**Kick-off: eight-rotor video relay drone**

The radio test crews of mobile network operators want to film in 4K from the air and send the picture live over a 28 GHz 5G link. We will build them an octocopter, a test drone with payload, at 60 a year.

**It carries**
- A camcorder of 42 x 98 x 52 mm with a 1/4-20 tripod thread. Allow 0.3 kg with accessories.
- A 5G terminal of 248 x 126 x 15 mm, 0.56 kg. Its antenna side needs a clear view outward.
- A video encoder of 196 x 104 x 28 mm, 0.42 kg, and a relay computer of 200 x 76 x 34 mm, 0.38 kg.

**It must**
- turn the camera endlessly, aim it from straight down to 25° up, keep it level while the craft leans 25°, and track at 80°/s
- fly 15 minutes on two packs that the crews already own (22.2 V, 22 Ah, 119 x 215 x 41 mm, 2.45 kg each), as a 44.4 V supply, drawing 2.2 kW on average
- weigh under 25 kg ready to fly
- keep height and heading when any one rotor stops
- start from a 2.4 m landing mat
- pack down by hand, without tools, to 0.9 x 0.9 m on a van floor and 1.1 m high, standing on its own landing gear
- carry its whole weight on either side of that gear, as on uneven ground
- work outdoors in sun and dust, with flight and power electronics covered against a passing shower.

**Shop and suppliers:** machining, sheet cutting and folding, welding, printing in several plastics, forming and routing. Outside firms do moulding, casting, extrusion, composites, circuit boards, hardening and finishing. Motors, bearings, radios and fasteners come from catalogues.

**Design reasoning**

**1. Loads before shapes**

The mass budget is 18 kg. Adding up the groups gives an estimated 20.5 kg, so I size the flight loads on that: 201 N, or 25 N a rotor in a hover. Each rotor must reach 50 N, which gives 400 N, twice the weight.

If one rotor stops, lift, roll, pitch and yaw still balance with 36 N on its two neighbours, 35 N on the pair at right angles, 30 N on the opposite rotor and 15 N on the last two. All stay below 50 N. The landing gear is sized at the 25 kg limit, about 250 N on one side.

**2. Propeller and rotor circle**

I choose 533 mm propellers on a circle of 770 mm radius. Neighbouring hubs stand 589 mm apart, so the discs clear by 56 mm, and the span is 2,073 mm.
- At 457 mm, ideal hover power rises by 17% to about 1,590 W, so the drives would have to reach 72% overall to keep to 2.2 kW.
- At 610 mm with the same gap, the span is 2,350 mm. That leaves 50 mm of the mat and adds a fifth to the arm's bending.

The motors are bought 6010 outrunners, 130 rpm/V, driving directly. In a hover 2,200 W / 8 = 275 W at 3,700 rpm, so the torque is at most 0.71 N m against 0.9 N m lasting. At 5,300 rpm it grows with speed squared to 1.46 N m against a 1.5 N m peak. Full thrust is for bursts only, and isn't shown on low packs: 5,300 rpm alone takes 41 V. It has to be tested there, and the motor's winding changed if it falls short.

**3. Arms that thrust holds open**

Removable arms would give the crew eight loose pieces and eight sets of connectors. Arms that fold sideways would cross their neighbours, because the hinges stand only 228 mm apart. So each arm folds 91° downward about a level pin, 8 mm below the tube's axis.

Thrust then presses the joint's faces together. The moment is 50 N x 0.472 m = 23.6 N m. With the faces bearing about 16 mm above the pin, the pin carries 1,475 N. In double shear a 4 mm pin sees 59 MPa, but bending governs: 738 N x 3.8 mm / 6.3 mm³ = 445 MPa. So I use hardened 420 stainless, which yields above 1,000 MPa. The 20 x 17 mm carbon tube sees 21.2 N m / 375 mm³ = 56 MPa where it leaves its socket.

The latch has to hold the arm up on the ground, and in flight if its rotor stops. It is a flat hook over a stud, clamped by a thumb lever. The lever's cone sits in a countersink of the hook, so the hook can't swing until the lever is two turns up. A rubber plug brakes the falling arm.

**4. A closed pod under each motor**

The speed controller lies in the pod, on a 0.5 mm thermal pad against an aluminium lid that is its heat sink. The motor's screws are tightened on brass limiters, because nylon creeps. Screws that end in the tube's wall peg it in socket and pod, so the motor stands upright.

**5. Power that survives a fault**

The packs sit in series, linked by a 175 A fuse, and their plugs are the isolator. Each arm has its own 30 A fuse, so a short costs one rotor. Full thrust takes about 1.46 N m x 555 rad/s x 8 / 44.4 V = 146 A. Two separate 12 V converters keep payload faults away from the flight controller.

**6. Hub, rack and balance**

Two 1.5 mm aluminium plates, 44 mm apart, clamp the eight root blocks. Below them three decks carry packs and payload. Carbon laminate of 2 mm would weigh 3.1 kg/m² against 4.1, but aluminium is cut and anodised like the rest, and I accept the mass.

The packs, 4.9 kg at 132 mm behind the centre, give 0.65 kg m. Terminal, encoder, computer and gimbal give about 0.73 kg m in front. The difference moves the centre of mass about 4 mm.

The terminal hangs at the front on a boom, with its antenna side outward. The boom's two cross beams take its load to four posts between the decks.

**7. Legs that don't bend the deck**

Two struts a side lean 19.5° to skids 686 mm apart. With 250 N on one skid, each 20 x 18 mm strut sees 16.9 N m / 270 mm³ = 63 MPa at its socket, even without help from the stay. A 1.5 mm deck couldn't take the 37.5 N m at the hip, so anchors lead it into two 25 mm carbon rails, where it grows to 49.8 N m at the anchors, or about 57 MPa.

**8. Gimbal**

Three alike direct-drive joints keep the spares few. A slip ring lets pan turn endlessly. Pins stop roll and tilt just past ±30° and past 90° down and 30° up.

Taking the whole gimbal, an estimated 2.8 kg at 0.11 m radius, as the load on any axis, reaching 90°/s in 0.4 s needs 0.13 N m. An imbalance of 5 mm adds 0.14 N m. Each motor gives 0.42 N m lasting and 0.8 N m peak. Slides for column, lower cradle bar and camera set the balance.

Each shaft runs in a 6805 and a 6803 bearing, and the cradle's far side in a 6800. Eight damper balls of 3 N/mm put the gimbal at about 15 Hz, against 62 Hz from the rotors in a hover.

**Making 60 a year**
- Plates and decks: 6061 sheet, cut by laser and anodised; foam and silicone pads are cut by laser too.
- Fittings: 6061, milled or turned. Inside corners are rounded for the cutter, and each joint bearing's seat is bored in one chucking with the bore or spigot that centres it.
- Pods (480 a year) and blades (480 of each hand): moulded in glass-filled nylon. The pod has 1° of draft, and its tube seat is bored to size afterwards. Blades are paired by weight.
- Canopy, turret and belly cover: ABS, vacuum formed and routed, with no undercuts.
- Skid fittings and terminal case: nylon powder printing, since their crossing bores and hollow shapes need no tool.
- Bought: carbon tubes, motors, bearings, radios, connectors and fasteners.

**Assembly and service**
1. Screw motor to pod, pin socket to root block, then join both with the tube.
2. Draw the plugged leads through the arm and close the pod. A hump of slack in the hub pays out what folding takes. Sleeves guard the leads at the hinge.
3. Fit the distribution board and then the arms to the lower plate; close with the upper plate, which carries the avionics.
4. Build the rack with pan drive, legs and rails, and hang it on four pillars.
5. Add canopy, turret, latch levers, gimbal and terminal; strap in the packs.
6. Check rotation, unplug the packs, then fit the propellers last.

For service, four thumb screws free the turret, and with the latch levers off and the status lamp unplugged, the canopy lifts away. A pod opens with four screws, and its controller unplugs.

**Check against the brief**
- Payload: all four units have a place; camera mount rated 0.3 kg. Met. A 170 x 96 mm window in the terminal's nylon case would hide nearly half of its antenna side, so the window is 238 x 116 mm. That bares 27,608 of 31,248 mm², or 88%, and leaves a 5 mm rim to hold the terminal. A fully clear view isn't shown: the maker has to say where the antennas sit, and the rim must be cut back there. Its link is to be tested.
- Camera angles: endless pan, 90° down, 30° up, ±30° roll. Met with the craft level. Missed at a 25° lean, where aiming 25° up or straight down can pass the tilt's stop. The tilt must reach 90 + 25 = 115° down and 25 + 25 = 50° up; its stop, leads and clearances have to be worked out for that. The fixed legs do enter a level sideways shot, and at 50° up so do the rotors and, towards the front, the terminal; that picture is to be tested.
- 80°/s tracking: drives set for 90°/s. To be tested.
- 15 minutes: 2,200 W x 0.25 h = 550 Wh of 977 Wh. To be tested with the power.
- 2.2 kW: ideal hover power is 1,360 W at 20.5 kg, so the drives must reach 62% overall, before electronics. To be tested.
- Under 25 kg: estimated 20.5 kg, which overruns my own 18 kg budget. To be weighed.
- One rotor out: thrust suffices, but four motors then need about 1.0 N m, above their lasting 0.9 N m, so the craft must land soon. How long they bear it has to be worked out; if that is too short for a descent, larger motors are needed. Control and heating to be tested.
- Landing mat: 2,073 of 2,400 mm. Met.
- Packed: about 730 x 750 x 970 mm, within 900 x 900 x 1,100, with the blades turned up along the arms, by hand. Met, but the network cable's loop at the front hangs in one arm's way and has to be pushed aside first.
- Weight on one side: tubes see at most 63 MPa, against about 500 for woven carbon laminate, and hold; glued joints and printed tees to be tested.
- Shower, sun and dust: hub covered, pods closed and drained; to be tested. Missed at the packs' rear ends and plugs, which stay exposed, as do the gimbal controller, encoder, computer, terminal and camera. The packs' ends and plugs need an ABS hood that opens by hand, clears the folded arms and leaves the safety switch's button in reach, and the gimbal controller a cover outside the cradle's swing; cooling under both is to be tested.

Other weak spots: with all gimbal joints at their stops, the closest gap is an estimated 3 mm, to the controller's leads, which need a clip to keep it. There is no stop button; the radio cuts the motors. Hands at the packs' plugs, inside the ring of rotors, would rely on it alone, so a safety switch between the plugs keeps all eight throttle lines dead meanwhile. They are dead from the moment the packs are plugged in until it is pressed, and again after the next press. It ignores a press while a motor runs, so a fault in its lead can't stop the craft in flight. The hand that reaches for the switch still relies on the radio. That stays open: the distribution board needs a delay after the arming press, and a way to go dead by itself after landing but never in flight. Neither is designed yet.

The model below doesn't have the rain covers, the longer tilt, the clip for the controller's leads or the distribution board's two safeguards yet. I won't release it without them.

design.py (build123d, millimetres) builds the pieces and their assembly, and ends with product, the parts list, where each made piece names the folder of its shop programs. Its other words: bodies: what moves as one, the first standing still; joins: how the copies of a body hold; joints: a tree, each at 0 in the pose drawn; stops: copies that meet at the end of a range; cables: drawn only; order: each copy with the way it comes from, and how far; show: about six seconds of the product at work; bends: pressed aside as the other moves; yearly: how many are made in a year; spec: the ratings, loads, sizes and flows of such a product; drives: what moves each axis; tools: tool points with their payload; balances: it walks, flies, swims or balances. Part 1 of 4:

FILE: design.py
"""Eight-rotor video relay drone: folding arms, a rack on two skids, a three-axis gimbal and a 5G terminal."""

import math
from functools import cache

from build123d import *


UP, DOWN, RIGHT, LEFT, AFT, FORE = (0, 0, 1), (0, 0, -1), (1, 0, 0), (-1, 0, 0), (0, 1, 0), (0, -1, 0)
PITCH = {2.5: 0.45, 3: 0.5, 4: 0.7, 5: 0.8, 6: 1}  # ISO 261 coarse threads
CLEAR = {2.5: 2.9, 3: 3.4, 4: 4.5, 5: 5.5, 6: 6.6}  # ISO 273 medium clearance holes
PILOT = 2.3  # for 2.9 tapping screws
LEAD_IN, PRINTED_FIT = 0.4, 0.3
PLATE = 1.5
ALLOY = "aluminium 6061-T6"

# Rotor circle
ARM_COUNT, FIRST_ARM = 8, -22.5
ARM_Z, ROTOR_R, HINGE_R = 738, 770, 298
ARM_ANGLES = [FIRST_ARM + k * 360 / ARM_COUNT for k in range(ARM_COUNT)]
PROP_ANGLES = [99, 102, 84, 98, 103, 84, 82, 96]  # each propeller against its arm
TUBE_D, TUBE_BORE, TUBE_FIT = 20, 17, 0.05

# Arm root: x outward from the hinge's joint face, z from the tube's axis
ROOT_W, ROOT_IN, ROOT_FOOT, ROOT_HEAD = 24, -140, -100, -34  # what lies under the canopy
ROOT_LOW, ROOT_HIGH, NECK_LOW, NECK_HIGH, NECK_WALL = -27, 17, -13, 11, 2
ROOT_HOLES = [(x, y) for x in (ROOT_IN + 5, ROOT_FOOT - 5) for y in (-8.5, 8.5)]
PIVOT_Z, KNUCKLE_R, TONGUE_W, FORK_GAP, FORK_W, PIN_D = -8, 5, 10, 10.2, 17, 4
BUSH_D, BUSH_L, BUSH_GRIP = 5.5, 4, 0.03
WIRE_WAY_D, WIRE_WAY_Z, FOLD = 10, 3, 91
KNUCKLE_BLEND, KNUCKLE_ROOM, RELIEF = 1.6, KNUCKLE_R + 0.2, 1.8  # the socket's edge is chamfered clear of the blend over each knuckle
HEEL_Z, HEEL_W = -20, 16  # the heel stops the folded arm
HEEL_X = round((NECK_LOW - PIVOT_Z + (PIVOT_Z - HEEL_Z) * math.cos(math.radians(FOLD))) / math.sin(math.radians(FOLD)), 2)
DRAG_D, DRAG_L, DRAG_SEAT_D, DRAG_SEAT_L = 8, 12, 9, 9.4  # a plug, squeezed by a fifth against the tongue, brakes the folding arm with about 1 N m
LINER_WALL, ROOT_LINER_L = 0.75, 31  # sleeves that keep cables off the metal
SOCKET_D, SOCKET_L, SOCKET_FLOOR, COLLAR_D, COLLAR_L = 24, 48, 9, 27, 10
EAR_Y, EAR_T, SLIT = 16, 4, 1
SOCKET_PEG_X = 20  # the tube is pegged here and in the pod, by two holes in line, so that the motor stands upright
LATCH_Z, LATCH_W, STUD_X, HOOK_X, HOOK_T, HOOK_SWING = 21, 10, -9, SOCKET_L - COLLAR_L / 2, 3, 348
LEVER_T, SHOULDER_L, SHOULDER_SUNK, LATCH_RAMP = 8, 6, 2.3, 1.5
JAW_W, JAW_ARC, JAW_RISE = 4.4, 20, 1  # the hook's slot is a cam that draws the arm home
LOCK_SEAT_D, NOSE_D, NOSE_TIP_D = 7.5, 7.8, 5  # the lever's cone sits in a countersink of the hook, which can't swing until it is two turns up

# Pod and motor: about the rotor's axis, the pod's z from the tube's axis, the motor's from its seat on the pod
POD_D, POD_WALL, POD_LOW, POD_TOP, POD_DECK = 72, 2.5, -15, 6, 3
SLEEVE = [(-108, 23.5), (-74, 26.5), (-73, 28), (-32, 28.8)]  # x, diameter
TUBE_END, POD_CLAMP, LUG_W, POD_DRAFT = -39, (-84, -16.5), 8, 1
PEG_X, PEG_Z = -52, -16.7  # the peg screws end in the tube's wall, short of the wires
LIMITER_D, LIMITER_HEAD_D, LIMITER_HEAD_T, LIMITER_GRIP = 5.5, 7.5, 0.8, 0.1  # the motor's screws are tightened on brass, not on nylon
SEAL_AT, SEAL_D, SEAL_GRIP, PHASE_D = (-10, 24), 10, 0.5, 2  # the only opening in the pod's deck, shut round the motor's leads
LID_D, LID_T, PAD_T, BOARD_T = 66.4, 1.5, 0.5, 1.6
LID_HOLE_R, LID_HOLE_ANGLES = 28.5, (45, 135, 225, 315)
ESC_R, ESC_Z = 33, POD_LOW + LID_T + PAD_T
ESC_INPUTS, ESC_SIGNAL, ESC_PHASES = [(-20.6, y) for y in (-5.5, 5.5)], (-29.3, 0), [(23.5, y) for y in (-6.5, 0, 6.5)]  # its five bullet connectors and the throttle's socket
BULLET_D, BULLET_H, BULLET_LEAD_Z = 4.5, 9.5, 7.5
LENS_W, LENS_H = 12, 11
MOTOR_D, MOTOR_H, MOTOR_SKIRT, MOTOR_SEAM, MOTOR_RIM, MOTOR_HOLE_R = 66.7, 32, 3, 21, 27, 16
STATOR_D, STATOR_Z, STATOR_H, SLOTS, POLES, SHAFT_D = 60, 10, 10, 24, 28, 8
MOTOR_BEARING_Z = (2, 19)
SNAP_RING_D, SNAP_RING_T, SNAP_GROOVE_D, SNAP_GROOVE_W = 10.4, 0.8, 7.6, 0.9  # the thrust passes from the shaft through this ring to the lower bearing's inner race
SNAP_RING_Z = MOTOR_BEARING_Z[0] - SNAP_GROOVE_W

# Propeller: z from the motor's seat
PROP_R, PROP_PITCH, PIVOT_X, POST_D = 266.5, 178, 22, 8
POST_FIT, POST_BLEND, POST_SEAT, HEAD_SEAT = 0.08, 0.5, 1.2, 0.5  # the hub top pilots and seats on the posts
HUB_W, HUB_BASE, HUB_TOP_T, HUB_STOP, HUB_SCREW_X = 22, 4, 3, 11.8, 6
HUB_BORE = 4.02  # once anodised, a slip fit on the motor's 4 mm pilot
BLADE_ROOT_D, BLADE_ROOT_T, WASHER_T, BLADE_FOLD = 20, 5, 0.8, (88, 90)
SPRING_D, SPRING_T, SPRING_FREE, SPRING_H = 16, 0.4, 0.9, 0.6  # DIN 2093 C 16: it presses each blade with 140 N
BLADE_Z = HUB_BASE + SPRING_H + WASHER_T + BLADE_ROOT_T / 2
HUB_H = BLADE_Z + BLADE_ROOT_T / 2 + WASHER_T
BLADE_ROWS = [(30, 9, -9, 4.4, 0), (40, 11.5, -12, 4.4, 0.25), (52, 15, -21, 4.4, 0.65), (66, 16, -31, 4.2, 0.9), (82, 14.5, -29, 3.9, 1), (120, 11.5, -21, 3.2, 1),
              (170, 9, -14.5, 2.5, 1), (220, 7.5, -10, 1.9, 1), (260, 7, -7.5, 1.5, 1), (PROP_R, 5.5, -6.5, 1.3, 1)]  # radius, leading edge, trailing edge, thickness, share of the pitch
BLADE_EDGE, BLADE_CAMBER, GATE_FLAT = 0.9, 0.06, 0.6  # a rotor lifts 25 N at 3700 rpm and 50 N at 5300

# Hub, all of it under the canopy
HUB_R, HUB_WAIST, HUB_FINGER = 202, 160, 42
HUB_LOW, HUB_HIGH = ARM_Z + ROOT_LOW, ARM_Z + ROOT_HIGH
HUB_UNDER, HUB_OVER = HUB_LOW - PLATE, HUB_HIGH + PLATE
SPACER_D, SPACER_L, SPACER_R = 6, ROOT_HIGH - ROOT_LOW, 112
POST_OD, POST_L, LONG_POST_L = 8, 47, 84
PDB_R, PDB_HOLE_R, PDB_LIFT, MAIN_PAD_HOLE, MAIN_LEAD_D = 82, 72, 10, 5.2, 8
GROMMET_D, FRONT_WAY, TOP_WAY = 25, (0, -138), (0, 64)
MAIN_WAY_D, MAIN_WAY = 40, (0, 142)  # the battery sockets and the fuse pass it on their leads
ARM_PLUG_R, SIGNAL_PLUG_Y, MAIN_PADS, CONTROL_PLUG, PAYLOAD_PLUGS = 80, 15, [(-9, 64), (9, 64)], (0, 48), [(x, -60) for x in (-12, 0, 12)]
MAST_Y, MAST_TOP, FOOT_H = -31, 942, 18
FLIGHT_AT, RECEIVER_AT, RADIO_AT = (0, 14), (-62, 14), (64, 14)

SKIN, DRAFT, CANOPY_TOP, CANOPY_RIM, LOBE_END, SKIRT = 1.5, 3, 808, 720, 277, 8
CORE_ROWS = [(CANOPY_TOP, 100, 118, 5), (803, 128, 142, 3.4), (794, 158, 167, 2.6), (781, 188, 192, 2.3), (765, 212, 213, 2.1), (749, 223, 224, 2.05), (733, 227, 228, 2.05), (CANOPY_RIM - SKIRT, 229, 230, 2.05)]  # z, half width, half length, fullness
LOBE_ROWS = [(135, 14, 770, 796), (159, 29, 762, 801), (183, 38, 752, 797), (207, 41, 745, 790), (231, 38, 741, 781), (255, 29, 739, 769), (LOBE_END, 17, 738, 755), (LOBE_END + 6, 13, 737, 750)]  # radius, half width, spring line, top
HATCH_W, HATCH_YS, CANOPY_POST_L = 120, (-63, 75), CANOPY_TOP - SKIN - HUB_OVER
FLANGE_W, FLANGE_L, GASKET_T, GASKET_SQUEEZE, THUMB_X, THUMB_Y = 182, 218, 4, 1.3, 82, 98
NECK_D, NECK_HOLE = 8, 8.5  # the posts pass canopy and gasket, so that the turret is clamped on metal
TURRET_Z = CANOPY_TOP + GASKET_T - GASKET_SQUEEZE
DOME_ROWS, DOME_W = [(0, 86, 108), (24, 85, 106), (46, 82, 98), (62, 77, 87), (74, 69, 75)], 142  # x, half length, height
TOWER_W, TOWER_Y, TOWER_H, TOWER_R, TOWER_DRAFT, TOWER_SPOT = 95, -34, 157, 18, 3, 52
LOBE_BLEND, TOWER_BLEND, DOME_BLEND = 8, 8, 3
WINDOW_W, WINDOW_H, WINDOW_Z, LAMP_Y = 23, 26, 20, -71
CANOPY_THINNING, THINNING = 0.4, 0.22  # what the deep draw takes off the walls of the canopy and of the turret's dome
PANE_BACK, DRAIN_D = LAMP_Y - 7, 3
BELLY_T, BELLY_IN, BELLY_FLAT, BELLY_BRIM, BELLY_R, BELLY_RISE = 2, 196.5, 208, 223, 226, 12  # the cover that curls under from the canopy's skirt to the hub
BELLY_PAD_X, BELLY_PAD_T = ROOT_HEAD - 12, 4  # foam tape that keeps each of its tongues from fluttering

# Rack
TOP_DECK_Z, TOP_DECK_W, DECK_L, BATTERY_DECK_W = 668, 274, 500, 304
BATTERY_Z = TOP_DECK_Z - PLATE - POST_L
PILLAR_X, PILLAR_Y, PILLAR_L = 106, 134, HUB_UNDER - TOP_DECK_Z
POST_X, POST_YS, PANEL_Y, PANEL_W, PANEL_TAB, PANEL_TAB_W = 127, (-187, -80, 80, 187), -243, 246, 95, 18
STRAP_X, STRAP_Y, STRAP_Z, STRAP_W, STRAP_T, VENT_YS = 123.5, 222, 27, 20, 1.2, (-138, -27, 42)
PACK_W, PACK_L, PACK_H, PACK_X, PACK_Y = 119, 215, 41, 60.5, 132
HOLD_Y, HOLD_W, HOLD_T, MAT_T = 70, 30, 6, 2  # the packs lie on foam; one strip of it keeps their front ends down, and one lines their stop
STOP_Y, STOP_TABS = PACK_Y - PACK_L / 2 - HOLD_T - PLATE / 2, (-105, 0, 105)  # the packs are pushed against this wall, and a strap round both holds them there
PLUG_X, PLUG_Y, FUSE_Y, FUSE_L, RACK_WAY, GIMBAL_WAY = 62, 232, 172, 56, (0, -126), (0, -14)
PLUG_W, PLUG_H, PLUG_L, PLUG_SOCKET_L, POLE_PITCH = 36, 17, 20, 34, 18  # QS10
SWITCH_Y, SWITCH_L, SWITCH_H, SWITCH_PORT, SWITCH_PLUG = 222, 18, 26, 20, (7, 78)  # between the packs' plugs; its lead passes over the fuse
TIE_W, TIE_T = 3.6, 1.2
RAIL_D, RAIL_BORE = 25, 23
RAIL_Y, RAIL_END_X, RAIL_END_T, RAIL_END_L, RAIL_SEAT = 91, 196, 7, 220, 4
CLAMP_X, CLAMP_H, CLAMP_T, CLAMP_SPAN = 144, 37, 10, 33
PAYLOAD_Z = BATTERY_Z - PLATE - CLAMP_H
PAYLOAD_UNDER, RAIL_Z = PAYLOAD_Z - PLATE, PAYLOAD_Z + CLAMP_H / 2
PAYLOAD_OUTLINE = [(100, -252), (100, -190), (126, -190), (134, -140), (165, -122), (210, -122), (210, 122), (165, 122), (134, 140), (126, 190)]
ENCODER_AT, ENCODER_FEET, COMPUTER_AT = (0, -200), (84, 42), (0, -196)
PANEL_WAY, TERMINAL_PORT = (64, 8), (-70, -16)
RJ45, PANEL_NOTCH = (12, 8.5), (20, 18)  # the network plug goes in through a notch of the front panel
SHORT_POST_X, BOOM_HANGER_YS = 116, (-116, -180)  # the boom's two cross beams hang on these posts

# Legs: z along the struts from the skid's axis
SKID_X, SKID_Z, LEG_LEAN, LEG_D, LEG_BORE, STRUT_Y, SKID_L = 343, 18, 19.5, 20, 18, 32, 524
SLEEVE_D, SLEEVE_BORE, SLEEVE_L, SLEEVE_Y, SKID_CAP, SKID_KICK = 36, 19, 90, 182, 22, 28
TEE_D, TEE_H, TEE_L, STRUT_FOOT, TEE_EAR, TEE_SCREW_Z = 26, 48, 32, 12, 17.5, 40
STRUT_TOP, STRUT_SEAT, STRUT_HEAD, STRUT_HEAD_D, STRUT_HEAD_T = 450, 45, 36, 35, 20
STRUT_HOLES = [(x, z) for x in (-11, 11) for z in (STRUT_TOP + 9, STRUT_TOP + 29)]
CHEEK_Y, CHEEK_T = STRUT_Y + STRUT_HEAD_T / 2, 2
HIP_X, MOUNT_W, MOUNT_H = 193, 34, 16
CHEEK_OUTLINE = [(-75, 0), (19, 0), (19, -49), (7, -79), (20, -127), (-15, -141), (-33, -89), (-75, -89)]  # from the hip, under the payload deck
MOUNT_HOLES, CHEEK_HOLES, BRACES = [(x, y) for x in (-11, 11) for y in (-29, 29)], [(-11, -9), (11, -9)], [(-63, -77), (-14, -74), (2, -55)]
ANCHOR_X, ANCHOR_T, ANCHOR_H, ANCHOR_TIP, ANCHOR_SCREW_Z = CLAMP_X - HIP_X, 10, 16, 9, -9  # they take the leg's moment to the rail clamps
CROSS_SCREW_Z, STRUT_SOCKET_D, TIE_Z = STRUT_TOP - 38, 25, 285
LINK_Z, LINK_H, STAY_D, STAY_OFF, STAY_LEAN, STAY_L = 232, 14, 8, 12, 14, 352
TAB_Z, TAB_L, TAB_ANGLE = 198, 88, 212

# Gimbal joint: z from the housing's output face to the back of its cap
JOINT_D, JOINT_L, CAP_T, CAP_SPIGOT, STACK_D, STACK_Z, STACK_H = 56, 46, 4.5, 8, 50, 14, 14
FRONT_BEARING, REAR_BEARING, IDLER_BEARING = (25, 28.8, 37, 7), (17, 19.9, 26, 5), (10, 12.9, 19, 5)  # 6805, 6803, 6800: bore, inner ring, outside, width
JOINT_LIP, JOINT_NOSE, JOINT_BORE, JOINT_GAP, PILOT_DEPTH, LEAD_D = 1.5, 2.5, 10, 1, 1.5, 5
FRONT_SEAT, REAR_SEAT = FRONT_BEARING[2] - 0.012, REAR_BEARING[2] - 0.012  # ISO 286 M7
FRONT_JOURNAL, REAR_JOURNAL = FRONT_BEARING[0] + 0.006, REAR_BEARING[0] + 0.006  # ISO 286 k5
READER_D, READER_SUNK, KEYHOLE_D = 35, 3, 12
STOP_R, STOP_ANGLES, STOP_D, STOP_L = 22.5, (270, 120), 3, 10  # pins that stop roll and tilt a little past their ranges
CAP_Z = JOINT_L - CAP_T - CAP_SPIGOT
OUTPUT_HOLE_R, CAP_HOLE_R, LEAD_HOLE_R, LEAD_HOLE_ANGLE = 8.75, 20.5, 19, 67.5
DOWEL_R, DOWEL_ANGLE, CAP_FLANGE_T = 21, 112.5, 6  # two dowels locate a cap on its link

# Gimbal
PAN_Y, PAN_TRIM = -48, 10  # the pan axis stands over the centre of what it turns, and the column slides to trim it
BALL_D, BALL_H, BALL_NECK_D, BALL_LIP_D = 20, 15, 10, 14
BALLS = [(x, -64) for x in range(-100, 101, 40)] + [(x, 20) for x in (-60, 60)]  # soft dampers: the gimbal rides at 15 Hz, a quarter of the rotors' speed in a hover
DAMPER_Z, HANGER_AT, PAN_PLUG_X = PAYLOAD_Z + BALL_H, (40, 20), 26
PAN_PLATE_Z = DAMPER_Z - LONG_POST_L
PAN_Z = PAN_PLATE_Z - PLATE - JOINT_L
PAN_ARM_W, PAN_ARM_H, PAN_HUB_D, DUCT_W = 26, 24, 50, 21
KEY_L, SLIDE_T, TANG_L, TANG_FIT = 14, 3, 22, 0.2
CONTROL_W, CONTROL_L, CONTROL_H, CONTROL_Y, CONTROL_PORT = 48, 42, 24, 3, 9
GIMBAL_Z, COLUMN_Y, COLUMN_W, COLUMN_T, COLUMN_R, COLUMN_SEAM, KNOB_Z = 278, -141, 45, 35, 6, 66, 423
COLUMN_WALL, SPIGOT_L = 1.5, 14
COLUMN_TOP = PAN_Z - JOINT_GAP - PAN_ARM_H - SLIDE_T - GIMBAL_Z
COLUMN_IN, COLUMN_OUT, COLUMN_WAY_D = COLUMN_TOP - TANG_L - 14, 48, 16  # where the cables enter and leave
YOKE_W, YOKE_H, ROLL_Y, TILT_Y, TILT_X = 18, 28, -122, 12, -79
YOKE_WALL, YOKE_EDGE, YOKE_SOLID_Y = 1.5, 2, -70  # the right arm is solid from here on and balances the tilt joint
ROLL_FLANGE_W, ROLL_FLANGE_H, TILT_FLANGE_H = 40, 35, 38  # the roll joint's stop pin meets the first one's flat
CRADLE_X, SIDE_T, SIDE_W, CRADLE_LOW, CRADLE_HIGH = 24, 8, 16, -74, 100  # the top bar swings clear of struts and controller with all joints at their stops
CRADLE_HALF = CRADLE_X - TILT_X - JOINT_GAP - SIDE_T / 2
BAR_W, BAR_T, BAR_TRIM, LOCK_T, YOKE_RIGHT, YOKE_WAY_X = 22, 8, 5, 6, 142, -36
YOKE_X, YOKE_Y, YOKE_END = TILT_X - JOINT_L - YOKE_W / 2, ROLL_Y + JOINT_GAP + YOKE_W / 2, TILT_Y - 22
YOKE_EXIT_X, YOKE_EXIT_D, YOKE_EXIT_L = YOKE_X - 2.5, 9, 14
RISER_X, CAMERA_X, CAMERA_PLATE_T, CAMERA_SCREW_Y = 14, 30, 5, 24
CAMERA_W, CAMERA_L, CAMERA_H = 42, 98, 52

# Terminal: its own z runs up the leaning case, from the top edge
BOOM_Z, BOOM_FROM, BOOM_TO, BOOM_HEAD_Y, BOOM_HEAD_L = 530, -110, -325, -305, 36
BOOM_W, BOOM_CHEEK_T, BOOM_TAIL_L, BOOM_CLAMP_Z, BOOM_HANGER_T, BOOM_HANGER_END = 52, 2, 65, -16, 8, 6
CASE_W, CASE_H, CASE_T, CASE_WALL, CASE_RIM, CASE_AT, CASE_LEAN = 266, 144, 17, 9, 5, (0, -411, 597), 8
KNUCKLE_AT, KNUCKLE_D = (CASE_T + PLATE + 16, 0), 36


def polar(r, angle):
    return (r * math.cos(math.radians(angle)), r * math.sin(math.radians(angle)))


def ring(r, count, start=0):
    return [polar(r, start + k * 360 / count) for k in range(count)]


def corners(x, y):
    return [(-x, -y), (x, -y), (x, y), (-x, y)]


def level(points, z):
    return [(x, y, z) for x, y in points]


def turned(point, angle):
    return polar(math.hypot(*point), math.degrees(math.atan2(point[1], point[0])) + angle)


def at(point, way=UP):
    """The place of a screw, nut or bush whose z points that way."""
    return Plane(point, z_dir=way).location


LID_HOLES = [polar(LID_HOLE_R, a) for a in LID_HOLE_ANGLES]
MOTOR_HOLES, SEAL_HOLES = ring(MOTOR_HOLE_R, 4), ring(SEAL_D / 4, 3, 60)
PIVOTS, HUB_SCREWS = ring(PIVOT_X, 2), ring(HUB_SCREW_X, 2)
BLOCK_HOLES = [turned((HINGE_R + x, y), a) for a in ARM_ANGLES for x, y in ROOT_HOLES]
SPACERS, PDB_HOLES, DRAINS = ring(SPACER_R, ARM_COUNT), ring(PDB_HOLE_R, 4, 45), ring((HUB_R + BELLY_FLAT) / 2, 4)
PILLARS = [(-PILLAR_X, -PILLAR_Y), (PILLAR_X, -PILLAR_Y), (POST_X, PILLAR_Y), (-POST_X, PILLAR_Y)]  # the rear ones' screws stand beside the packs
THUMBS, SHORT_POSTS = corners(THUMB_X, THUMB_Y), [(x, y) for y in BOOM_HANGER_YS for x in (-SHORT_POST_X, SHORT_POST_X)]
DECK_POSTS = [(x, y) for x in (-POST_X, POST_X) for y in (PANEL_Y, *POST_YS)]
CLAMPS = corners(CLAMP_X, RAIL_Y)
CLAMP_HOLES = [(x, y + s * CLAMP_SPAN / 2) for x, y in CLAMPS for s in (-1, 1)]
RAIL_END_HOLES = [(RAIL_END_X - RAIL_END_T / 2, y) for y in (-62, 62)]
ENCODER_HOLES = [(ENCODER_AT[0] + x, ENCODER_AT[1] + y) for x, y in corners(*ENCODER_FEET)]
HANGERS, CONTROL_HOLES = [(x, PAN_Y + y) for x, y in corners(*HANGER_AT)], ring(12, 2)
STOP_HOLES, DOWEL_HOLES = [polar(STOP_R, a) for a in STOP_ANGLES], ring(DOWEL_R, 2, DOWEL_ANGLE)
OUTPUT_HOLES, CAP_HOLES, LEAD_HOLE = ring(OUTPUT_HOLE_R, 4, 45), ring(CAP_HOLE_R, 4, 45), polar(LEAD_HOLE_R, LEAD_HOLE_ANGLE)
CAP_SCREWS = [((*polar(JOINT_D / 2, a), CAP_Z + CAP_SPIGOT / 2), (*polar(1, a), 0)) for a in (0, 90, 180, 270)]
CASE_HOLES = [(x, z) for x in (-CASE_W / 2 + CASE_WALL / 2, -60, 60, CASE_W / 2 - CASE_WALL / 2) for z in (-CASE_WALL / 2, CASE_WALL / 2 - CASE_H)]

ARMS = [Pos(0, 0, ARM_Z) * Rot(0, 0, a) for a in ARM_ANGLES]
ROOTS = [arm * Pos(HINGE_R, 0, 0) for arm in ARMS]
PODS = [arm * Pos(ROTOR_R, 0, 0) for arm in ARMS]
MOTORS = [pod * Pos(0, 0, POD_TOP) for pod in PODS]
BELLS = [motor * Rot(0, 0, a) for motor, a in zip(MOTORS, PROP_ANGLES)]
PROPS = [bell * Pos(0, 0, MOTOR_H) for bell in BELLS]
BLADES = [[prop * Rot(0, 0, a) * Pos(PIVOT_X, 0, BLADE_Z) for a in (0, 180)] for prop in PROPS]
SIDES = [Rot(0, 0, 0), Rot(0, 0, 180)]
LEG = Pos(SKID_X, 0, SKID_Z) * Rot(0, -LEG_LEAN, 0)
HIP = Pos(HIP_X, 0, PAYLOAD_UNDER)
LEGS, HIPS = [side * LEG for side in SIDES], [side * HIP for side in SIDES]
STRUTS = [leg * Pos(0, y, 0) for leg in LEGS for y in (-STRUT_Y, STRUT_Y)]
STAY = Pos(STAY_OFF, 0, LINK_Z) * Rot(0, LEG_LEAN - STAY_LEAN, 0) * Pos(0, 0, -LINK_H / 2)
PAN = Pos(0, PAN_Y, PAN_Z)
ROLL = Pos(0, ROLL_Y, GIMBAL_Z) * Rot(90, 0, 0)
TILT = Pos(TILT_X, TILT_Y, GIMBAL_Z) * Rot(0, -90, 0)
JOINTS = [PAN, ROLL, TILT]
CRADLE = Pos(CRADLE_X, TILT_Y, GIMBAL_Z)
SHELF = Pos(CAMERA_X, TILT_Y, GIMBAL_Z + CRADLE_LOW + POST_L)
CASE = Pos(*CASE_AT) * Rot(CASE_LEAN, 0, 0)
BOOM_HEAD = Pos(0, BOOM_HEAD_Y, BOOM_Z)


def spot(place, point=(0, 0, 0)):
    """A point of a placed piece, in the product's frame."""
    return tuple(round(v, 4) for v in (place * Pos(*point)).position)


def heading(place, way):
    return tuple(round(b - a, 6) for a, b in zip(place.position, (place * Pos(*way)).position))


KNUCKLE_HOLES = [(KNUCKLE_AT[0] + 4, KNUCKLE_AT[1] + z) for z in (-9, 9)]
BOOM_HEAD_HOLES = ring(11, 2)
BOOM_CHEEK_HOLES = BOOM_HEAD_HOLES + [spot(BOOM_HEAD.inverse() * CASE, (0, y, z))[1:] for y, z in KNUCKLE_HOLES]
LEG_CHEEK_HOLES = [spot(HIP.inverse() * LEG, (x, 0, z))[::2] for x, z in STRUT_HOLES]


# Features that many pieces share; each works in the part that is being built

def boss(points, way, d, length, mode=Mode.ADD):
    with Locations(*[at(p, way) for p in points]):
        Cylinder(d / 2, length, align=(Align.CENTER, Align.CENTER, Align.MIN), mode=mode)


def bore(points, way, d, depth):
    boss(points, way, d, depth, Mode.SUBTRACT)


def tap(points, way, d, depth):
    """Blind threads, with the drill three pitches deeper."""
    bore(points, way, d, depth)
    bore(points, way, round(d - PITCH[d] + 0.01, 1), depth + 3 * PITCH[d])


def lead_in(points, way, d):
    with Locations(*[at(p, way) for p in points]):
        Cone(d / 2 + LEAD_IN, d / 2, LEAD_IN, align=(Align.CENTER, Align.CENTER, Align.MIN), mode=Mode.SUBTRACT)


def block(x, y, z, mode=Mode.ADD, corner=0, axis=Axis.Z):
    """A box between the limits x, y and z, its edges along axis rounded."""
    with BuildPart() as box:
        with Locations((sum(x) / 2, sum(y) / 2, sum(z) / 2)):
            Box(*(abs(b - a) for a, b in (x, y, z)))
        if corner:
            fillet(box.edges().filter_by(axis), corner)
    add(box.part, mode=mode)


def pocket(x, y, z, corner=0, axis=Axis.Z):
    block(x, y, z, Mode.SUBTRACT, corner, axis)


def both(size):
    return (-size / 2, size / 2)


def outline(points, corner=0, plane=Plane.XY):
    with BuildSketch(plane) as sketch:
        with BuildLine():
            Polyline(*points, close=True)
        make_face()
        if corner:
            fillet(sketch.vertices(), corner)
    return sketch.sketch


def holes(points, d):
    """Round holes in the sketch that is being drawn."""
    with Locations(*points):
        Circle(d / 2, mode=Mode.SUBTRACT)


def windows(points, width, length, corner):
    with Locations(*points):
        RectangleRounded(width, length, corner, mode=Mode.SUBTRACT)


def smooth(rows, count):
    """Rows at even steps of the first column, on curves that pass through the given rows and never overshoot."""
    steps = [b[0] - a[0] for a, b in zip(rows, rows[1:])]
    rates = [[(v - u) / h for u, v in zip(a, b)] for a, b, h in zip(rows, rows[1:], steps)]
    slopes = [rates[0], *([2 * p * q / (p + q) if p * q > 0 else 0 for p, q in zip(a, b)] for a, b in zip(rates, rates[1:])), rates[-1]]
    out = []
    for i in range(count):
        s, k = i * sum(steps) / (count - 1), 0
        while k < len(steps) - 1 and s > steps[k]:
            s, k = s - steps[k], k + 1
        t, h = s / steps[k], steps[k]
        out.append([(1 + 2 * t) * (1 - t) ** 2 * a + t * (1 - t) ** 2 * h * p + t * t * (3 - 2 * t) * b + t * t * (t - 1) * h * q for a, b, p, q in zip(rows[k], rows[k + 1], slopes[k], slopes[k + 1])])
    return out


def oval(a, b, fullness, plane, start=0):
    """A closed section with half sizes a and b; fullness 2 is an ellipse, 5 nearly a rectangle."""
    points = [Vector(a * c, b * s) / (abs(c) ** fullness + abs(s) ** fullness) ** (1 / fullness) for c, s in ring(1, 32, start)]
    return Face(Wire([Edge.make_spline([plane.from_local_coords(p) for p in points], periodic=True, parameters=list(range(33)))]))


def arch(half, spring, top, foot, plane):
    """A section that is round above the spring line and falls from there to the foot with draft."""
    crown = [(c / (abs(c) ** 2.25 + s ** 2.25) ** (1 / 2.25), s / (abs(c) ** 2.25 + s ** 2.25) ** (1 / 2.25)) for c, s in ring(1, 24)[1:12]]
    skirt = [(1, (foot - spring) / (top - spring) * share) for share in (1, 0.5, 0)]
    points = []
    for u, v in skirt + crown + [(-u, v) for u, v in skirt[::-1]]:
        z = spring + v * (top - spring)
        points.append(plane.from_local_coords((u * (half + (spring - z) * math.tan(math.radians(DRAFT + 0.5))), z)))
    knots = [-4, -2, *range(13), 14, 16]
    return Face(Wire([Edge.make_spline(points, parameters=knots), Edge.make_line(points[-1], points[0])]))


def thinned(rows, wall, columns):
    """The rows of a loft's inside: those columns drawn in by the wall, and by more where they slope."""
    return [[v - wall * math.hypot(1, (after[k] - before[k]) / (after[0] - before[0])) * (k in columns) for k, v in enumerate(row)] for before, row, after in zip([rows[0]] + rows, rows, rows[1:] + [rows[-1]])]


# Arms

def keeled(width, angle):
    """The round section of an arm's root, drawn down to a flat of that width under the hinge."""
    y, z = polar(SOCKET_D / 2, -angle)
    with BuildSketch() as section:
        with BuildLine():
            CenterArc((0, 0), SOCKET_D / 2, -angle, 180 + 2 * angle)
            Polyline((-y, z), (-width / 2, NECK_LOW), (width / 2, NECK_LOW), (y, z))
        make_face()
    return section.sketch


def make_root_block():
    with BuildPart() as root:
        side = [(ROOT_IN, ROOT_LOW), (ROOT_FOOT, ROOT_LOW), (ROOT_FOOT + 20, NECK_LOW), (-24, NECK_LOW), (-12, HEEL_Z), (HEEL_X, HEEL_Z), (HEEL_X, NECK_LOW), (0, NECK_LOW),
                (0, LATCH_Z), (STUD_X - 6, LATCH_Z), (STUD_X - 10, NECK_HIGH), (ROOT_FOOT + 12, NECK_HIGH), (ROOT_FOOT, ROOT_HIGH), (ROOT_IN, ROOT_HIGH)]
        with BuildSketch(Plane.XZ) as flank:
            add(outline(side))
            fillet([v for v in flank.vertices() if v.X < HEEL_X - 1 and min(abs(v.Y - NECK_LOW), abs(v.Y - NECK_HIGH)) < 0.01], 6)
            with Locations((0, PIVOT_Z)):
                Circle(KNUCKLE_R)
            fillet(flank.vertices().sort_by_distance((0, PIVOT_Z + KNUCKLE_R))[0], KNUCKLE_BLEND)
            windows([((ROOT_IN + ROOT_FOOT) / 2, (ROOT_LOW + ROOT_HIGH) / 2)], 21, 38, 5.5)
            holes([(0, PIVOT_Z)], PIN_D)
        extrude(amount=ROOT_W / 2, both=True)
        with BuildSketch(mode=Mode.PRIVATE) as head:  # round, with the latch's post on top and a keel for the fork
            add(keeled(HEEL_W, 20))
            Rectangle(HEEL_W, -HEEL_Z, align=(Align.CENTER, Align.MAX))
            Rectangle(LATCH_W, LATCH_Z, align=(Align.CENTER, Align.MIN))
            fillet([v for v in head.vertices() if 0 < v.Y < LATCH_Z - 1 or abs(v.Y - NECK_LOW) < 0.01], 5.2)
            chamfer(head.vertices().group_by(Axis.Y)[-1], LATCH_RAMP)  # the hook rides up these
        with BuildSketch(Plane.YZ.offset(ROOT_HEAD)):
            Rectangle(2 * ROOT_W, 4 * LATCH_Z)
            add(head.sketch, mode=Mode.SUBTRACT)
        extrude(amount=2 * KNUCKLE_R - ROOT_HEAD, mode=Mode.SUBTRACT)
        for s in (-1, 1):
            bore([(0, s * FORK_W / 2, PIVOT_Z)], (0, s, 0), 2 * KNUCKLE_ROOM, ROOT_W)
        pocket((HEEL_X, KNUCKLE_R + 1), both(FORK_GAP), (HEEL_Z - FORK_GAP, WIRE_WAY_Z + FORK_GAP / 2), FORK_GAP / 2 - 0.1, Axis.X)  # the fork
        bore([(0, 0, WIRE_WAY_Z)], LEFT, WIRE_WAY_D, 6 - ROOT_HEAD)
        bore([(HEEL_X, 0, PIVOT_Z)], LEFT, DRAG_SEAT_D, DRAG_SEAT_L)
        pocket((ROOT_IN, ROOT_FOOT + 12), both(10.4), (NECK_LOW + NECK_WALL, ROOT_HIGH))  # wire channel
        pocket((ROOT_IN, ROOT_IN + 20), both(10.4), (ROOT_LOW + 3, ROOT_HIGH))
        pocket((ROOT_FOOT + 3, ROOT_HEAD - 3), both(ROOT_W - 2 * NECK_WALL), (NECK_LOW + NECK_WALL, ROOT_HIGH), 5.5)
        pocket((ROOT_FOOT, ROOT_HEAD), both(ROOT_W - 4 * NECK_WALL), (ROOT_LOW, NECK_LOW), 5.5)  # leaves two gussets
        tap(level(ROOT_HOLES, ROOT_HIGH), DOWN, 3, 7.5)
        tap(level(ROOT_HOLES, ROOT_LOW), UP, 3, 7.5)
        bore([(STUD_X, 0, LATCH_Z)], DOWN, 4, LATCH_Z - WIRE_WAY_Z)
    return root.part


def make_arm_socket():
    with BuildPart() as sleeve:
        extrude(Plane.YZ * keeled(TONGUE_W, 43), amount=SOCKET_L, dir=RIGHT)
        with BuildSketch(Plane.YZ.offset(SOCKET_L - COLLAR_L)) as collar:
            Circle(COLLAR_D / 2)
            Rectangle(LATCH_W, LATCH_Z, align=(Align.CENTER, Align.MIN))
            Rectangle(2 * EAR_Y + 6, 2 * EAR_T)
            fillet([v for v in collar.vertices() if abs(math.hypot(v.X, v.Y) - COLLAR_D / 2) < 0.01 and abs(v.X) < LATCH_W], 1.6)
        extrude(amount=COLLAR_L)
        with BuildSketch(Plane.XZ):  # room for the root block's knuckles
            with Locations((0, PIVOT_Z)):
                Circle(KNUCKLE_ROOM)
                Rectangle(2 * KNUCKLE_ROOM, 2 * KNUCKLE_R, align=(Align.CENTER, Align.MAX))
                Polygon((0, KNUCKLE_ROOM - RELIEF), (2 * RELIEF, KNUCKLE_ROOM - RELIEF), (0, KNUCKLE_ROOM + RELIEF), align=None)
        extrude(amount=SOCKET_D / 2, both=True, mode=Mode.SUBTRACT)
        with BuildPart() as nose:  # the tongue
            boss([(0, -TONGUE_W / 2, PIVOT_Z)], AFT, 2 * KNUCKLE_R, TONGUE_W)
            chamfer(nose.edges().filter_by(GeomType.CIRCLE), LEAD_IN)
        block((0, KNUCKLE_R + 3), both(TONGUE_W), (NECK_LOW, 0))
        bore([(0, -TONGUE_W / 2, PIVOT_Z)], AFT, BUSH_D, TONGUE_W)
        for s in (-1, 1):
            lead_in([(0, s * TONGUE_W / 2, PIVOT_Z)], (0, -s, 0), BUSH_D)
        bore([(SOCKET_L, 0, 0)], LEFT, TUBE_D + TUBE_FIT, SOCKET_L - SOCKET_FLOOR)
        lead_in([(SOCKET_L, 0, 0)], LEFT, TUBE_D + TUBE_FIT)
        bore([(0, 0, WIRE_WAY_Z)], RIGHT, WIRE_WAY_D, SOCKET_FLOOR)
        pocket((SOCKET_L - 2 * COLLAR_L, SOCKET_L), both(3 * EAR_Y), both(SLIT))
        bore([(HOOK_X, y, EAR_T) for y in (-EAR_Y, EAR_Y)], DOWN, CLEAR[2.5], EAR_T)
        bore([(HOOK_X, y, 0) for y in (-EAR_Y, EAR_Y)], DOWN, 2.5, EAR_T)
        bore([(HOOK_X, 0, LATCH_Z)], DOWN, 3, LATCH_Z - SLIT)
        bore([(HOOK_X, 0, LATCH_Z)], DOWN, 4, SHOULDER_SUNK)
        bore([(SOCKET_PEG_X, 0, NECK_LOW)], UP, 3, -NECK_LOW)
    return sleeve.part


def make_drag_plug():
    with BuildPart() as plug:  # at its free length, midway between the faces that squeeze it
        boss([(0, 0, 0)], UP, DRAG_D, DRAG_L)
    return plug.part


PIN_GRIP, PIN_R = FORK_W + 0.2, PIN_D / 2 - 0.02
PIN_PROFILE = [(0, 1.5), (3.1, 1.5), (3.5, 1.1), (3.5, 0), (PIN_R, 0), (PIN_R, -PIN_GRIP), (1.6, -PIN_GRIP), (1.6, -PIN_GRIP - 0.7), (PIN_R, -PIN_GRIP - 0.7),
               (PIN_R, -PIN_GRIP - 1.7), (PIN_R - 0.3, -PIN_GRIP - 2), (0, -PIN_GRIP - 2)]  # groove for a DIN 6799 clip


def make_hinge_pin():
    with BuildPart() as pin:
        revolve(outline(PIN_PROFILE, plane=Plane.XZ), Axis.Z)
    return pin.part


def hook_blank():
    reach = HOOK_X - STUD_X
    with BuildPart() as hook:
        with BuildSketch() as flat:
            with BuildLine():
                ThreePointArc((0, 4.5), (-reach / 2, -4), (5 - reach, 0.5))
                Polyline((5 - reach, 0.5), (5 - reach, 5), (-reach - 0.5, 5), (-reach - 0.5, 20), (-reach - 5, 20), (-reach - 7, -2), (-reach - 2, -7))
                ThreePointArc((-reach - 2, -7), (-reach / 2, -12), (2, -4.5))
                Line((2, -4.5), (0, 4.5))
            make_face()
            fillet([v for v in flat.vertices() if v.X < -reach - 1], 2)
            Circle(5.5)
            holes([(-0.1, 0)], 4.2)  # its play lies on the unloaded side
            with BuildLine(mode=Mode.PRIVATE) as jaw:
                ThreePointArc(*[polar(reach + share * JAW_RISE, 180 - share * JAW_ARC) for share in (0, 0.5, 1)])
            SlotArc(jaw.edge(), JAW_W, mode=Mode.SUBTRACT)
        extrude(amount=HOOK_T)
    return hook.part


def make_latch_hook():
    with BuildPart() as hook:
        add(hook_blank())
        with Locations((STUD_X - HOOK_X, 0, HOOK_T)):
            Cone(2, LOCK_SEAT_D / 2, LOCK_SEAT_D / 2 - 2, align=(Align.CENTER, Align.CENTER, Align.MAX), mode=Mode.SUBTRACT)
    return hook.part


NOSE_H = (NOSE_D - NOSE_TIP_D) / 2


def make_latch_lever():
    with BuildPart() as lever:
        with BuildSketch(Plane.XZ) as side:
            add(outline([(-4.5, 0), (4.5, 0), (4.5, 14), (-3, 24), (-15, 27), (-16, 22), (-7, 19), (-4.5, 13)]))
            fillet([v for v in side.vertices() if v.Y > 1], 2)
        extrude(amount=LEVER_T / 2, both=True)
        Cone(NOSE_TIP_D / 2, NOSE_D / 2, NOSE_H, align=(Align.CENTER, Align.CENTER, Align.MAX))
        tap([(0, 0, -NOSE_H)], UP, 4, 10)
    return lever.part


def pod_room():
    """The room for the speed controller, round the bosses of the lid's screws."""
    ceiling = POD_TOP - POD_DECK
    with BuildPart() as room:
        with BuildSketch(Plane.XY.offset(POD_LOW)):
            Circle(POD_D / 2 - POD_WALL)
        extrude(amount=ceiling - POD_LOW, taper=POD_DRAFT)
        with BuildSketch(Plane.XY.offset(ESC_Z + BOARD_T)):
            with Locations(*LID_HOLES):
                Circle(3)
        extrude(amount=ceiling - ESC_Z - BOARD_T, taper=-POD_DRAFT, mode=Mode.SUBTRACT)
        with Locations(*level(LID_HOLES, ESC_Z + BOARD_T)):
            Cone(PILOT / 2 + 0.1, PILOT / 2 - 0.05, ceiling - ESC_Z - BOARD_T, align=(Align.CENTER, Align.CENTER, Align.MIN))
    return room.part


def pod_bore(stock=0):
    """The tube's seat and the wires' way behind it; with stock to bore out, it has draft."""
    mouth, r = SLEEVE[0][0], (TUBE_D + TUBE_FIT) / 2
    with BuildPart() as way:
        revolve(outline([(TUBE_END, 0), (TUBE_END, TUBE_BORE / 2 + 0.3), (TUBE_END + 9, TUBE_BORE / 2), (TUBE_END + 9, 0)]), Axis.X)
        split(bisect_by=Plane((TUBE_END, 0, POD_TOP - POD_DECK - 0.3), z_dir=(-0.03, 0, -1)))
        revolve(outline([(mouth, 0), (mouth, r + LEAD_IN), (mouth + LEAD_IN + stock / 6, r - stock / 6), (TUBE_END, r - stock), (TUBE_END, 0)]), Axis.X)
    return way.part


def pod_slit():
    with BuildPart() as slit:
        with BuildSketch(Plane.XY.offset(-TUBE_D / 2 + 1)):
            with Locations((POD_CLAMP[0] - 12, 0)):
                RectangleRounded(60, 1.4, 0.6)
        extrude(amount=-12, taper=-POD_DRAFT)
    return slit.part


def lens_outline(play):
    w, top = LENS_W / 2 + play, POD_LOW + LENS_H + play
    with BuildSketch(Plane.YZ.offset(POD_D / 2 - 5)) as window:
        add(outline([(-w - 0.3, POD_LOW - 1), (w + 0.3, POD_LOW - 1), (w, top), (-w, top)]))
        fillet(window.vertices().group_by(Axis.Y)[-1], 2)
    return window.sketch


def pod_moulding(stock):
    lug_x, lug_z = POD_CLAMP
    with BuildPart() as pod:
        r, slope = POD_D / 2, math.tan(math.radians(POD_DRAFT))
        with BuildSketch(Plane.XZ) as drum:
            add(outline([(0, POD_LOW), (r + POD_LOW * slope, POD_LOW), (r, 0), (r - POD_TOP * slope, POD_TOP), (0, POD_TOP)]))
            fillet(drum.vertices().group_by(Axis.Y)[-1].sort_by(Axis.X)[-1], 2)
        revolve(axis=Axis.Z)
        revolve(outline([(SLEEVE[0][0], 0), *[(x, d / 2) for x, d in SLEEVE], (SLEEVE[-1][0], 0)]), Axis.X)
        with BuildSketch(Plane.XY.offset(-TUBE_D / 2)):  # clamp lug
            with Locations((lug_x, 0)):
                RectangleRounded(20, LUG_W, 1.5)
        extrude(amount=lug_z - 4.5 + TUBE_D / 2, taper=POD_DRAFT)
        with BuildSketch(Plane.XY.offset(-TUBE_D / 2)):  # the peg's boss
            with Locations((PEG_X, 0)):
                Circle(3.6)
        extrude(amount=PEG_Z + TUBE_D / 2, taper=POD_DRAFT)
        with BuildSketch(Plane.XY.offset(POD_TOP)):  # room for the motor's bell
            Circle(MOTOR_D / 2 + 1.5)
        extrude(amount=MOTOR_H, taper=-POD_DRAFT, mode=Mode.SUBTRACT)
        add(pod_room(), mode=Mode.SUBTRACT)
        add(pod_bore(stock), mode=Mode.SUBTRACT)
        bore(level(MOTOR_HOLES, POD_TOP), DOWN, LIMITER_D - LIMITER_GRIP, POD_DECK)
        bore([(*SEAL_AT, POD_TOP)], DOWN, SEAL_D, POD_DECK)
        bore([(PEG_X, 0, PEG_Z)], UP, PILOT, -PEG_Z)
        add(pod_slit(), mode=Mode.SUBTRACT)
        extrude(lens_outline(0.1), amount=POD_D, mode=Mode.SUBTRACT)
    return pod.part


def make_pod():
    with BuildPart() as pod:
        add(pod_moulding(0))
        bore([(POD_CLAMP[0], -LUG_W, POD_CLAMP[1])], AFT, CLEAR[3], 2 * LUG_W)
        bore([(PEG_X, 0, PEG_Z)], UP, 3, -PEG_Z)
    return pod.part


def make_lead_seal():
    with BuildPart() as seal:  # the leads are laid in through slits, which shut as it is pressed home
        with BuildSketch():
            Circle((SEAL_D + SEAL_GRIP) / 2)
            holes(SEAL_HOLES, PHASE_D)
            with PolarLocations(SEAL_D / 2, len(SEAL_HOLES), 60):
                Rectangle(SEAL_D / 2, SEAL_GRIP, mode=Mode.SUBTRACT)
        extrude(amount=POD_DECK)
    return seal.part


def make_lamp_lens():
    with BuildPart() as lens:
        boss([(0, 0, POD_LOW)], UP, POD_D - 0.4, LENS_H)
        bore([(0, 0, POD_LOW)], UP, POD_D - 2 * POD_WALL, LENS_H)
        extrude(lens_outline(0), amount=POD_D, mode=Mode.INTERSECT)
    return lens.part


def make_pod_lid():
    with BuildPart() as lid:  # the speed controller's heat sink; the gap round it drains the pod
        boss([(0, 0, 0)], UP, LID_D, LID_T)
        bore(level(LID_HOLES, 0), UP, CLEAR[3], LID_T)
    return lid.part


def make_thermal_pad():
    with BuildPart() as pad:
        with BuildSketch():
            Circle(ESC_R)
            holes(LID_HOLES, CLEAR[3])
        extrude(amount=PAD_T)
    return pad.part


def make_speed_controller():
    with BuildPart() as board:
        with BuildSketch():
            Circle(ESC_R)
            holes(LID_HOLES, 3.2)
        extrude(amount=BOARD_T)
    return board.part


# The bought 6010 motor

def make_motor_base():
    with BuildPart() as base:
        boss([(0, 0, 0)], UP, 40, 5)
        boss([(0, 0, 0)], UP, 20, MOTOR_BEARING_Z[1] + 5)
        boss([(0, 0, 0)], UP, 23, STATOR_Z)
        bore([(0, 0, 0)], UP, 14, MOTOR_H)
        bore([(0, 0, 0), (0, 0, MOTOR_BEARING_Z[1])], UP, 16, MOTOR_BEARING_Z[0] + 5)
        bore(level(MOTOR_HOLES, 0), UP, 3, 5)
    return base.part


def make_motor_stator():
    with BuildPart() as stator:
        with BuildSketch():
            Circle(STATOR_D / 2)
            Circle(STATOR_D / 2 - 1.2, mode=Mode.SUBTRACT)
            with PolarLocations(STATOR_D / 2, SLOTS, 180 / SLOTS):
                Rectangle(4, 1.6, mode=Mode.SUBTRACT)
            with PolarLocations(24.2, SLOTS):
                Rectangle(10.4, 2.4)
            Circle(20)
            holes([(0, 0)], 20)
            holes(ring(14.5, 6), 6)
        extrude(amount=STATOR_H)
    return stator.part


def make_motor_windings():
    with BuildPart() as windings:
        with BuildSketch(Plane.YZ.offset(21)) as coil:
            Rectangle(5, STATOR_H + 6)
            Rectangle(2.4, STATOR_H, mode=Mode.SUBTRACT)
        with PolarLocations(0, SLOTS):
            add(extrude(coil.sketch, amount=7, mode=Mode.PRIVATE))
        with BuildSketch(Plane.XY.offset(-STATOR_H / 2 - 4)):  # the wires that link the coils
            Circle(23)
            Circle(21.5, mode=Mode.SUBTRACT)
        extrude(amount=1)
    return windings.part


def make_motor_bell():
    r = MOTOR_D / 2
    profile = [(0, 0.5), (SHAFT_D / 2, 0.5), (SHAFT_D / 2, MOTOR_BEARING_Z[1] + 5), (5.2, MOTOR_BEARING_Z[1] + 5), (5.2, 25.5), (12, 25.5), (16, 28.5), (r - 3, MOTOR_RIM - 1.5), (r - 1, MOTOR_RIM - 3), (r - 1, MOTOR_SKIRT),
               (r, MOTOR_SKIRT), (r, MOTOR_SEAM - 0.3), (r - 0.3, MOTOR_SEAM), (r, MOTOR_SEAM + 0.3), (r, MOTOR_RIM - 1.5), (r - 1.5, MOTOR_RIM), (12, MOTOR_H - 1), (12, MOTOR_H), (2, MOTOR_H), (2, MOTOR_H + 3), (0, MOTOR_H + 3)]
    with BuildPart() as bell:
        revolve(outline(profile, plane=Plane.XZ), Axis.Z)
        bore(level(HUB_SCREWS, MOTOR_H), DOWN, 3, 7)
        with BuildSketch(Plane.XY.offset(SNAP_RING_Z)):
            Circle(SNAP_RING_D / 2)
            holes([(0, 0)], SNAP_GROOVE_D)
        extrude(amount=SNAP_GROOVE_W, mode=Mode.SUBTRACT)
    return bell.part


def make_motor_snap_ring():
    with BuildPart() as snap_ring:
        add(tube(SNAP_RING_D, SNAP_GROOVE_D, SNAP_RING_T))
        pocket((0, SNAP_RING_D), both(1.8), (0, SNAP_RING_T))
    return snap_ring.part


def make_motor_magnets():
    with BuildPart() as magnets:
        with BuildSketch():
            Circle(MOTOR_D / 2 - 1)
            Circle(STATOR_D / 2 + 0.3, mode=Mode.SUBTRACT)
            with PolarLocations(STATOR_D / 2, POLES):
                Rectangle(4, 1.2, mode=Mode.SUBTRACT)
        extrude(amount=STATOR_H)
    return magnets.part


# Propellers; their blades are weighed and paired to 0.05 g, and each pair is balanced on its hub

def make_propeller_hub():
    with BuildPart() as hub:
        with BuildSketch():
            SlotCenterToCenter(2 * PIVOT_X, HUB_W)
        extrude(amount=HUB_BASE)
        block(both(2 * HUB_STOP), both(HUB_W), (0, HUB_H - 0.2))  # stops the folded blades
        pocket(both(2 * HUB_SCREW_X + 7), both(HUB_W - 6), (HUB_BASE, HUB_H), 3.2)
        boss(level(PIVOTS, HUB_BASE), UP, POST_D - POST_FIT, HUB_H + POST_SEAT - HUB_BASE)
        roots, tips = hub.edges().filter_by(GeomType.CIRCLE).filter_by(lambda e: math.isclose(2 * e.radius, POST_D - POST_FIT)).group_by(Axis.Z)
        fillet(roots, POST_BLEND)
        chamfer(tips, LEAD_IN)
        bore(level(PIVOTS, 0), UP, 3, HUB_H + POST_SEAT)
        bore(level(HUB_SCREWS, 0), UP, CLEAR[3], HUB_BASE)
        bore([(0, 0, 0)], UP, HUB_BORE, HUB_BASE)
    return hub.part


def make_hub_top():
    with BuildPart() as top:
        with BuildSketch():
            SlotCenterToCenter(2 * PIVOT_X, HUB_W - 2)
            windows(ring(HUB_SCREW_X + 0.5, 2), 9, 13, 2)
            holes(PIVOTS, CLEAR[3])
        extrude(amount=HUB_TOP_T)
        bore(level(PIVOTS, HUB_TOP_T), DOWN, 13, HEAD_SEAT)
        bore(level(PIVOTS, 0), UP, POST_D, POST_SEAT)
    return top.part

def blade_lines(hand):
    """Each section of the blade from its leading to its trailing edge: x, y, the camber line's z and half the thickness."""
    sections = []
    for r, lead, trail, thick, share in smooth(BLADE_ROWS, 36):
        slope, line = share * PROP_PITCH / (2 * math.pi * r), []
        for u in (0, 0.02, 0.08, 0.2, 0.4, 0.6, 0.8, 1):
            y = lead + (trail - lead) * u
            swell = 2.6 * math.sqrt(u) * (1 - u)
            line.append((r - PIVOT_X, hand * y, y * slope + share * BLADE_CAMBER * (lead - trail) * 4 * u * (1 - u), (BLADE_EDGE * min(1, math.sqrt(u / 0.08)) + (thick - BLADE_EDGE) * swell) / 2))
        sections.append(line)
    return sections


def blade(hand):
    with BuildPart() as wing:
        faces = []
        for line in blade_lines(hand):
            skin = [Vector(x, y, z + t) for x, y, z, t in line[::-1]] + [Vector(x, y, z - t) for x, y, z, t in line[1:]]
            knots = [0, 2, 4, 6, 8, 9.3, 10.2, 10.8, 11.4, 12.3, 13.6, 15.6, 17.6, 19.6, 21.6]
            faces.append(Face(Wire([Edge.make_spline(skin, parameters=knots), Edge.make_line(skin[-1], skin[0])])))
        loft(faces)
        with BuildSketch():
            with Locations((2.5, 0)):
                SlotCenterToCenter(5, BLADE_ROOT_D)
            split(bisect_by=Plane.YZ.offset(GATE_FLAT - BLADE_ROOT_D / 2))  # keeps the gate's scar off the hub
        extrude(amount=BLADE_ROOT_T / 2, both=True)
        bore([(0, 0, -BLADE_ROOT_T / 2)], UP, POST_D + 0.15, BLADE_ROOT_T)
    return wing.part


def make_blade_ccw():
    return blade(1)


def make_blade_cw():
    return blade(-1)


# Hub

def make_lower_hub_plate():
    with BuildPart() as plate:
        with BuildSketch():
            Circle(HUB_R)
            holes(BLOCK_HOLES + SPACERS + PDB_HOLES, CLEAR[3])
            holes(PILLARS, CLEAR[5])
            holes([FRONT_WAY], GROMMET_D)
            holes([MAIN_WAY], MAIN_WAY_D)
        extrude(amount=PLATE)
    return plate.part


def make_upper_hub_plate():
    star = [p for a in ARM_ANGLES for p in (turned((HUB_WAIST, -HUB_FINGER), a), turned((HUB_R - 2, -HUB_FINGER / 2), a), turned((HUB_R - 2, HUB_FINGER / 2), a), turned((HUB_WAIST, HUB_FINGER), a))]
    with BuildPart() as plate:
        with BuildSketch():
            add(outline(star, 6))
            holes(BLOCK_HOLES + SPACERS, CLEAR[3])
            holes(THUMBS + [(0, MAST_Y)], CLEAR[4])
            holes([TOP_WAY], GROMMET_D)
            with PolarLocations(124, ARM_COUNT, FIRST_ARM):
                RectangleRounded(44, 44, 10, mode=Mode.SUBTRACT)  # a hand's way to each arm's plugs
            windows([(0, PAYLOAD_PLUGS[1][1] - 8)], 56, 36, 10)  # and to the payload's
        extrude(amount=PLATE)
    return plate.part


def make_distribution_board():
    with BuildPart() as board:
        with BuildSketch():
            Circle(PDB_R)
            holes(PDB_HOLES, 3.2)
            holes(MAIN_PADS, MAIN_PAD_HOLE)
        extrude(amount=BOARD_T)
    return board.part


def spacer(d, length, thread, depth):
    with BuildPart() as post:
        boss([(0, 0, 0)], UP, d, length)
        chamfer(post.edges().filter_by(GeomType.CIRCLE), LEAD_IN)
        tap([(0, 0, 0)], UP, thread, depth)
        tap([(0, 0, length)], DOWN, thread, depth)
    return post.part


def make_spacer():
    return spacer(SPACER_D, SPACER_L, 3, 9)


def make_post():
    return spacer(POST_OD, POST_L, 4, 12)


def make_long_post():
    return spacer(POST_OD, LONG_POST_L, 4, 12)


def make_short_post():
    return spacer(POST_OD, CLAMP_H, 4, 12)


NECK_TOP = TURRET_Z - HUB_OVER
CANOPY_POST_PROFILE = [(0, 0), (4.6, 0), (5, 0.4), (5, CANOPY_POST_L), (NECK_D / 2, CANOPY_POST_L), (NECK_D / 2, NECK_TOP - 0.4), (NECK_D / 2 - 0.4, NECK_TOP), (0, NECK_TOP)]


def make_canopy_post():
    with BuildPart() as post:
        revolve(outline(CANOPY_POST_PROFILE, plane=Plane.XZ), Axis.Z)
        tap([(0, 0, 0)], UP, 4, 12)
        tap([(0, 0, NECK_TOP)], DOWN, 4, 12)
    return post.part


PILLAR_PROFILE = [(0, 0), (8.6, 0), (9, 0.4), (9, 17), (17, 21), (17, 24), (9, 28), (9, PILLAR_L - 0.4), (8.6, PILLAR_L), (0, PILLAR_L)]


def make_pillar():
    with BuildPart() as pillar:
        revolve(outline(PILLAR_PROFILE, plane=Plane.XZ), Axis.Z)
        tap([(0, 0, 0)], UP, 5, 12)
        tap([(0, 0, PILLAR_L)], DOWN, 5, 12)
    return pillar.part


FOOT_PROFILE = [(0, 0), (9.6, 0), (10, 0.4), (10, 2.5), (6, 2.5), (6, FOOT_H - 0.4), (5.6, FOOT_H), (0, FOOT_H)]


def make_mast_foot():
    with BuildPart() as foot:
        revolve(outline(FOOT_PROFILE, plane=Plane.XZ), Axis.Z)
        bore([(0, 0, FOOT_H)], DOWN, STAY_D + 0.1, FOOT_H / 2)
        bore([(0, 0, 0)], UP, 4, FOOT_H)
    return foot.part


def make_damping_pad():
    with BuildPart() as pad:
        block(both(42), both(60), (0, 5), corner=4)
    return pad.part


# Canopy

def canopy_body(wall):
    """The canopy's outside before trimming, or with a wall the room in it: a low dome with a lobe over each arm."""
    rows, sections, foot = smooth([(k, *row) for k, row in enumerate(CORE_ROWS)], 15), [], CANOPY_RIM - SKIRT - ARM_Z
    for k, (before, (_, z, a, b, fullness), after) in enumerate(zip([rows[0]] + rows, rows, rows[1:] + [rows[-1]])):
        inward = Vector(after[1] - before[1], before[2] - after[2]).normalized() * (wall or CANOPY_THINNING)
        sections.append(oval(a + inward.X, b + inward.X, fullness, Plane.XY.offset(z - ARM_Z + (inward.Y if k else -inward.length))))
    with BuildPart() as lobe:
        loft([arch(half, spring - ARM_Z, top - ARM_Z, foot - 2, Plane.YZ.offset(r)) for r, half, spring, top in thinned(smooth(LOBE_ROWS, 12), wall or CANOPY_THINNING, (1, 3))])
        split(bisect_by=Plane((LOBE_ROWS[-1][0] - 0.5, 0, foot - 2), z_dir=(-1, 0, -0.07)))
    with BuildPart() as body:
        loft(sections)
        with PolarLocations(0, ARM_COUNT, FIRST_ARM):
            add(lobe.part)
        split(bisect_by=Plane.XY.offset(foot + 1))
        fillet([e for e in body.edges() if e.center().Z > (CANOPY_TOP - ARM_Z) / 2 and all(v.Z < 0 for v in e.vertices())], LOBE_BLEND + wall)
    return body.part


def make_canopy():
    with BuildPart() as canopy:
        add(canopy_body(0))
        add(canopy_body(SKIN), mode=Mode.SUBTRACT)
        split(bisect_by=Plane.XY.offset(CANOPY_RIM - ARM_Z))
        with PolarLocations(LOBE_END + 10, ARM_COUNT, FIRST_ARM):
            Box(20, 60, 100, mode=Mode.SUBTRACT)
        bore(level(THUMBS, CANOPY_TOP - ARM_Z), DOWN, NECK_HOLE, 10)
        pocket(both(HATCH_W), HATCH_YS, (0, CANOPY_TOP - ARM_Z + 1), 20)  # under the turret
    return canopy.part
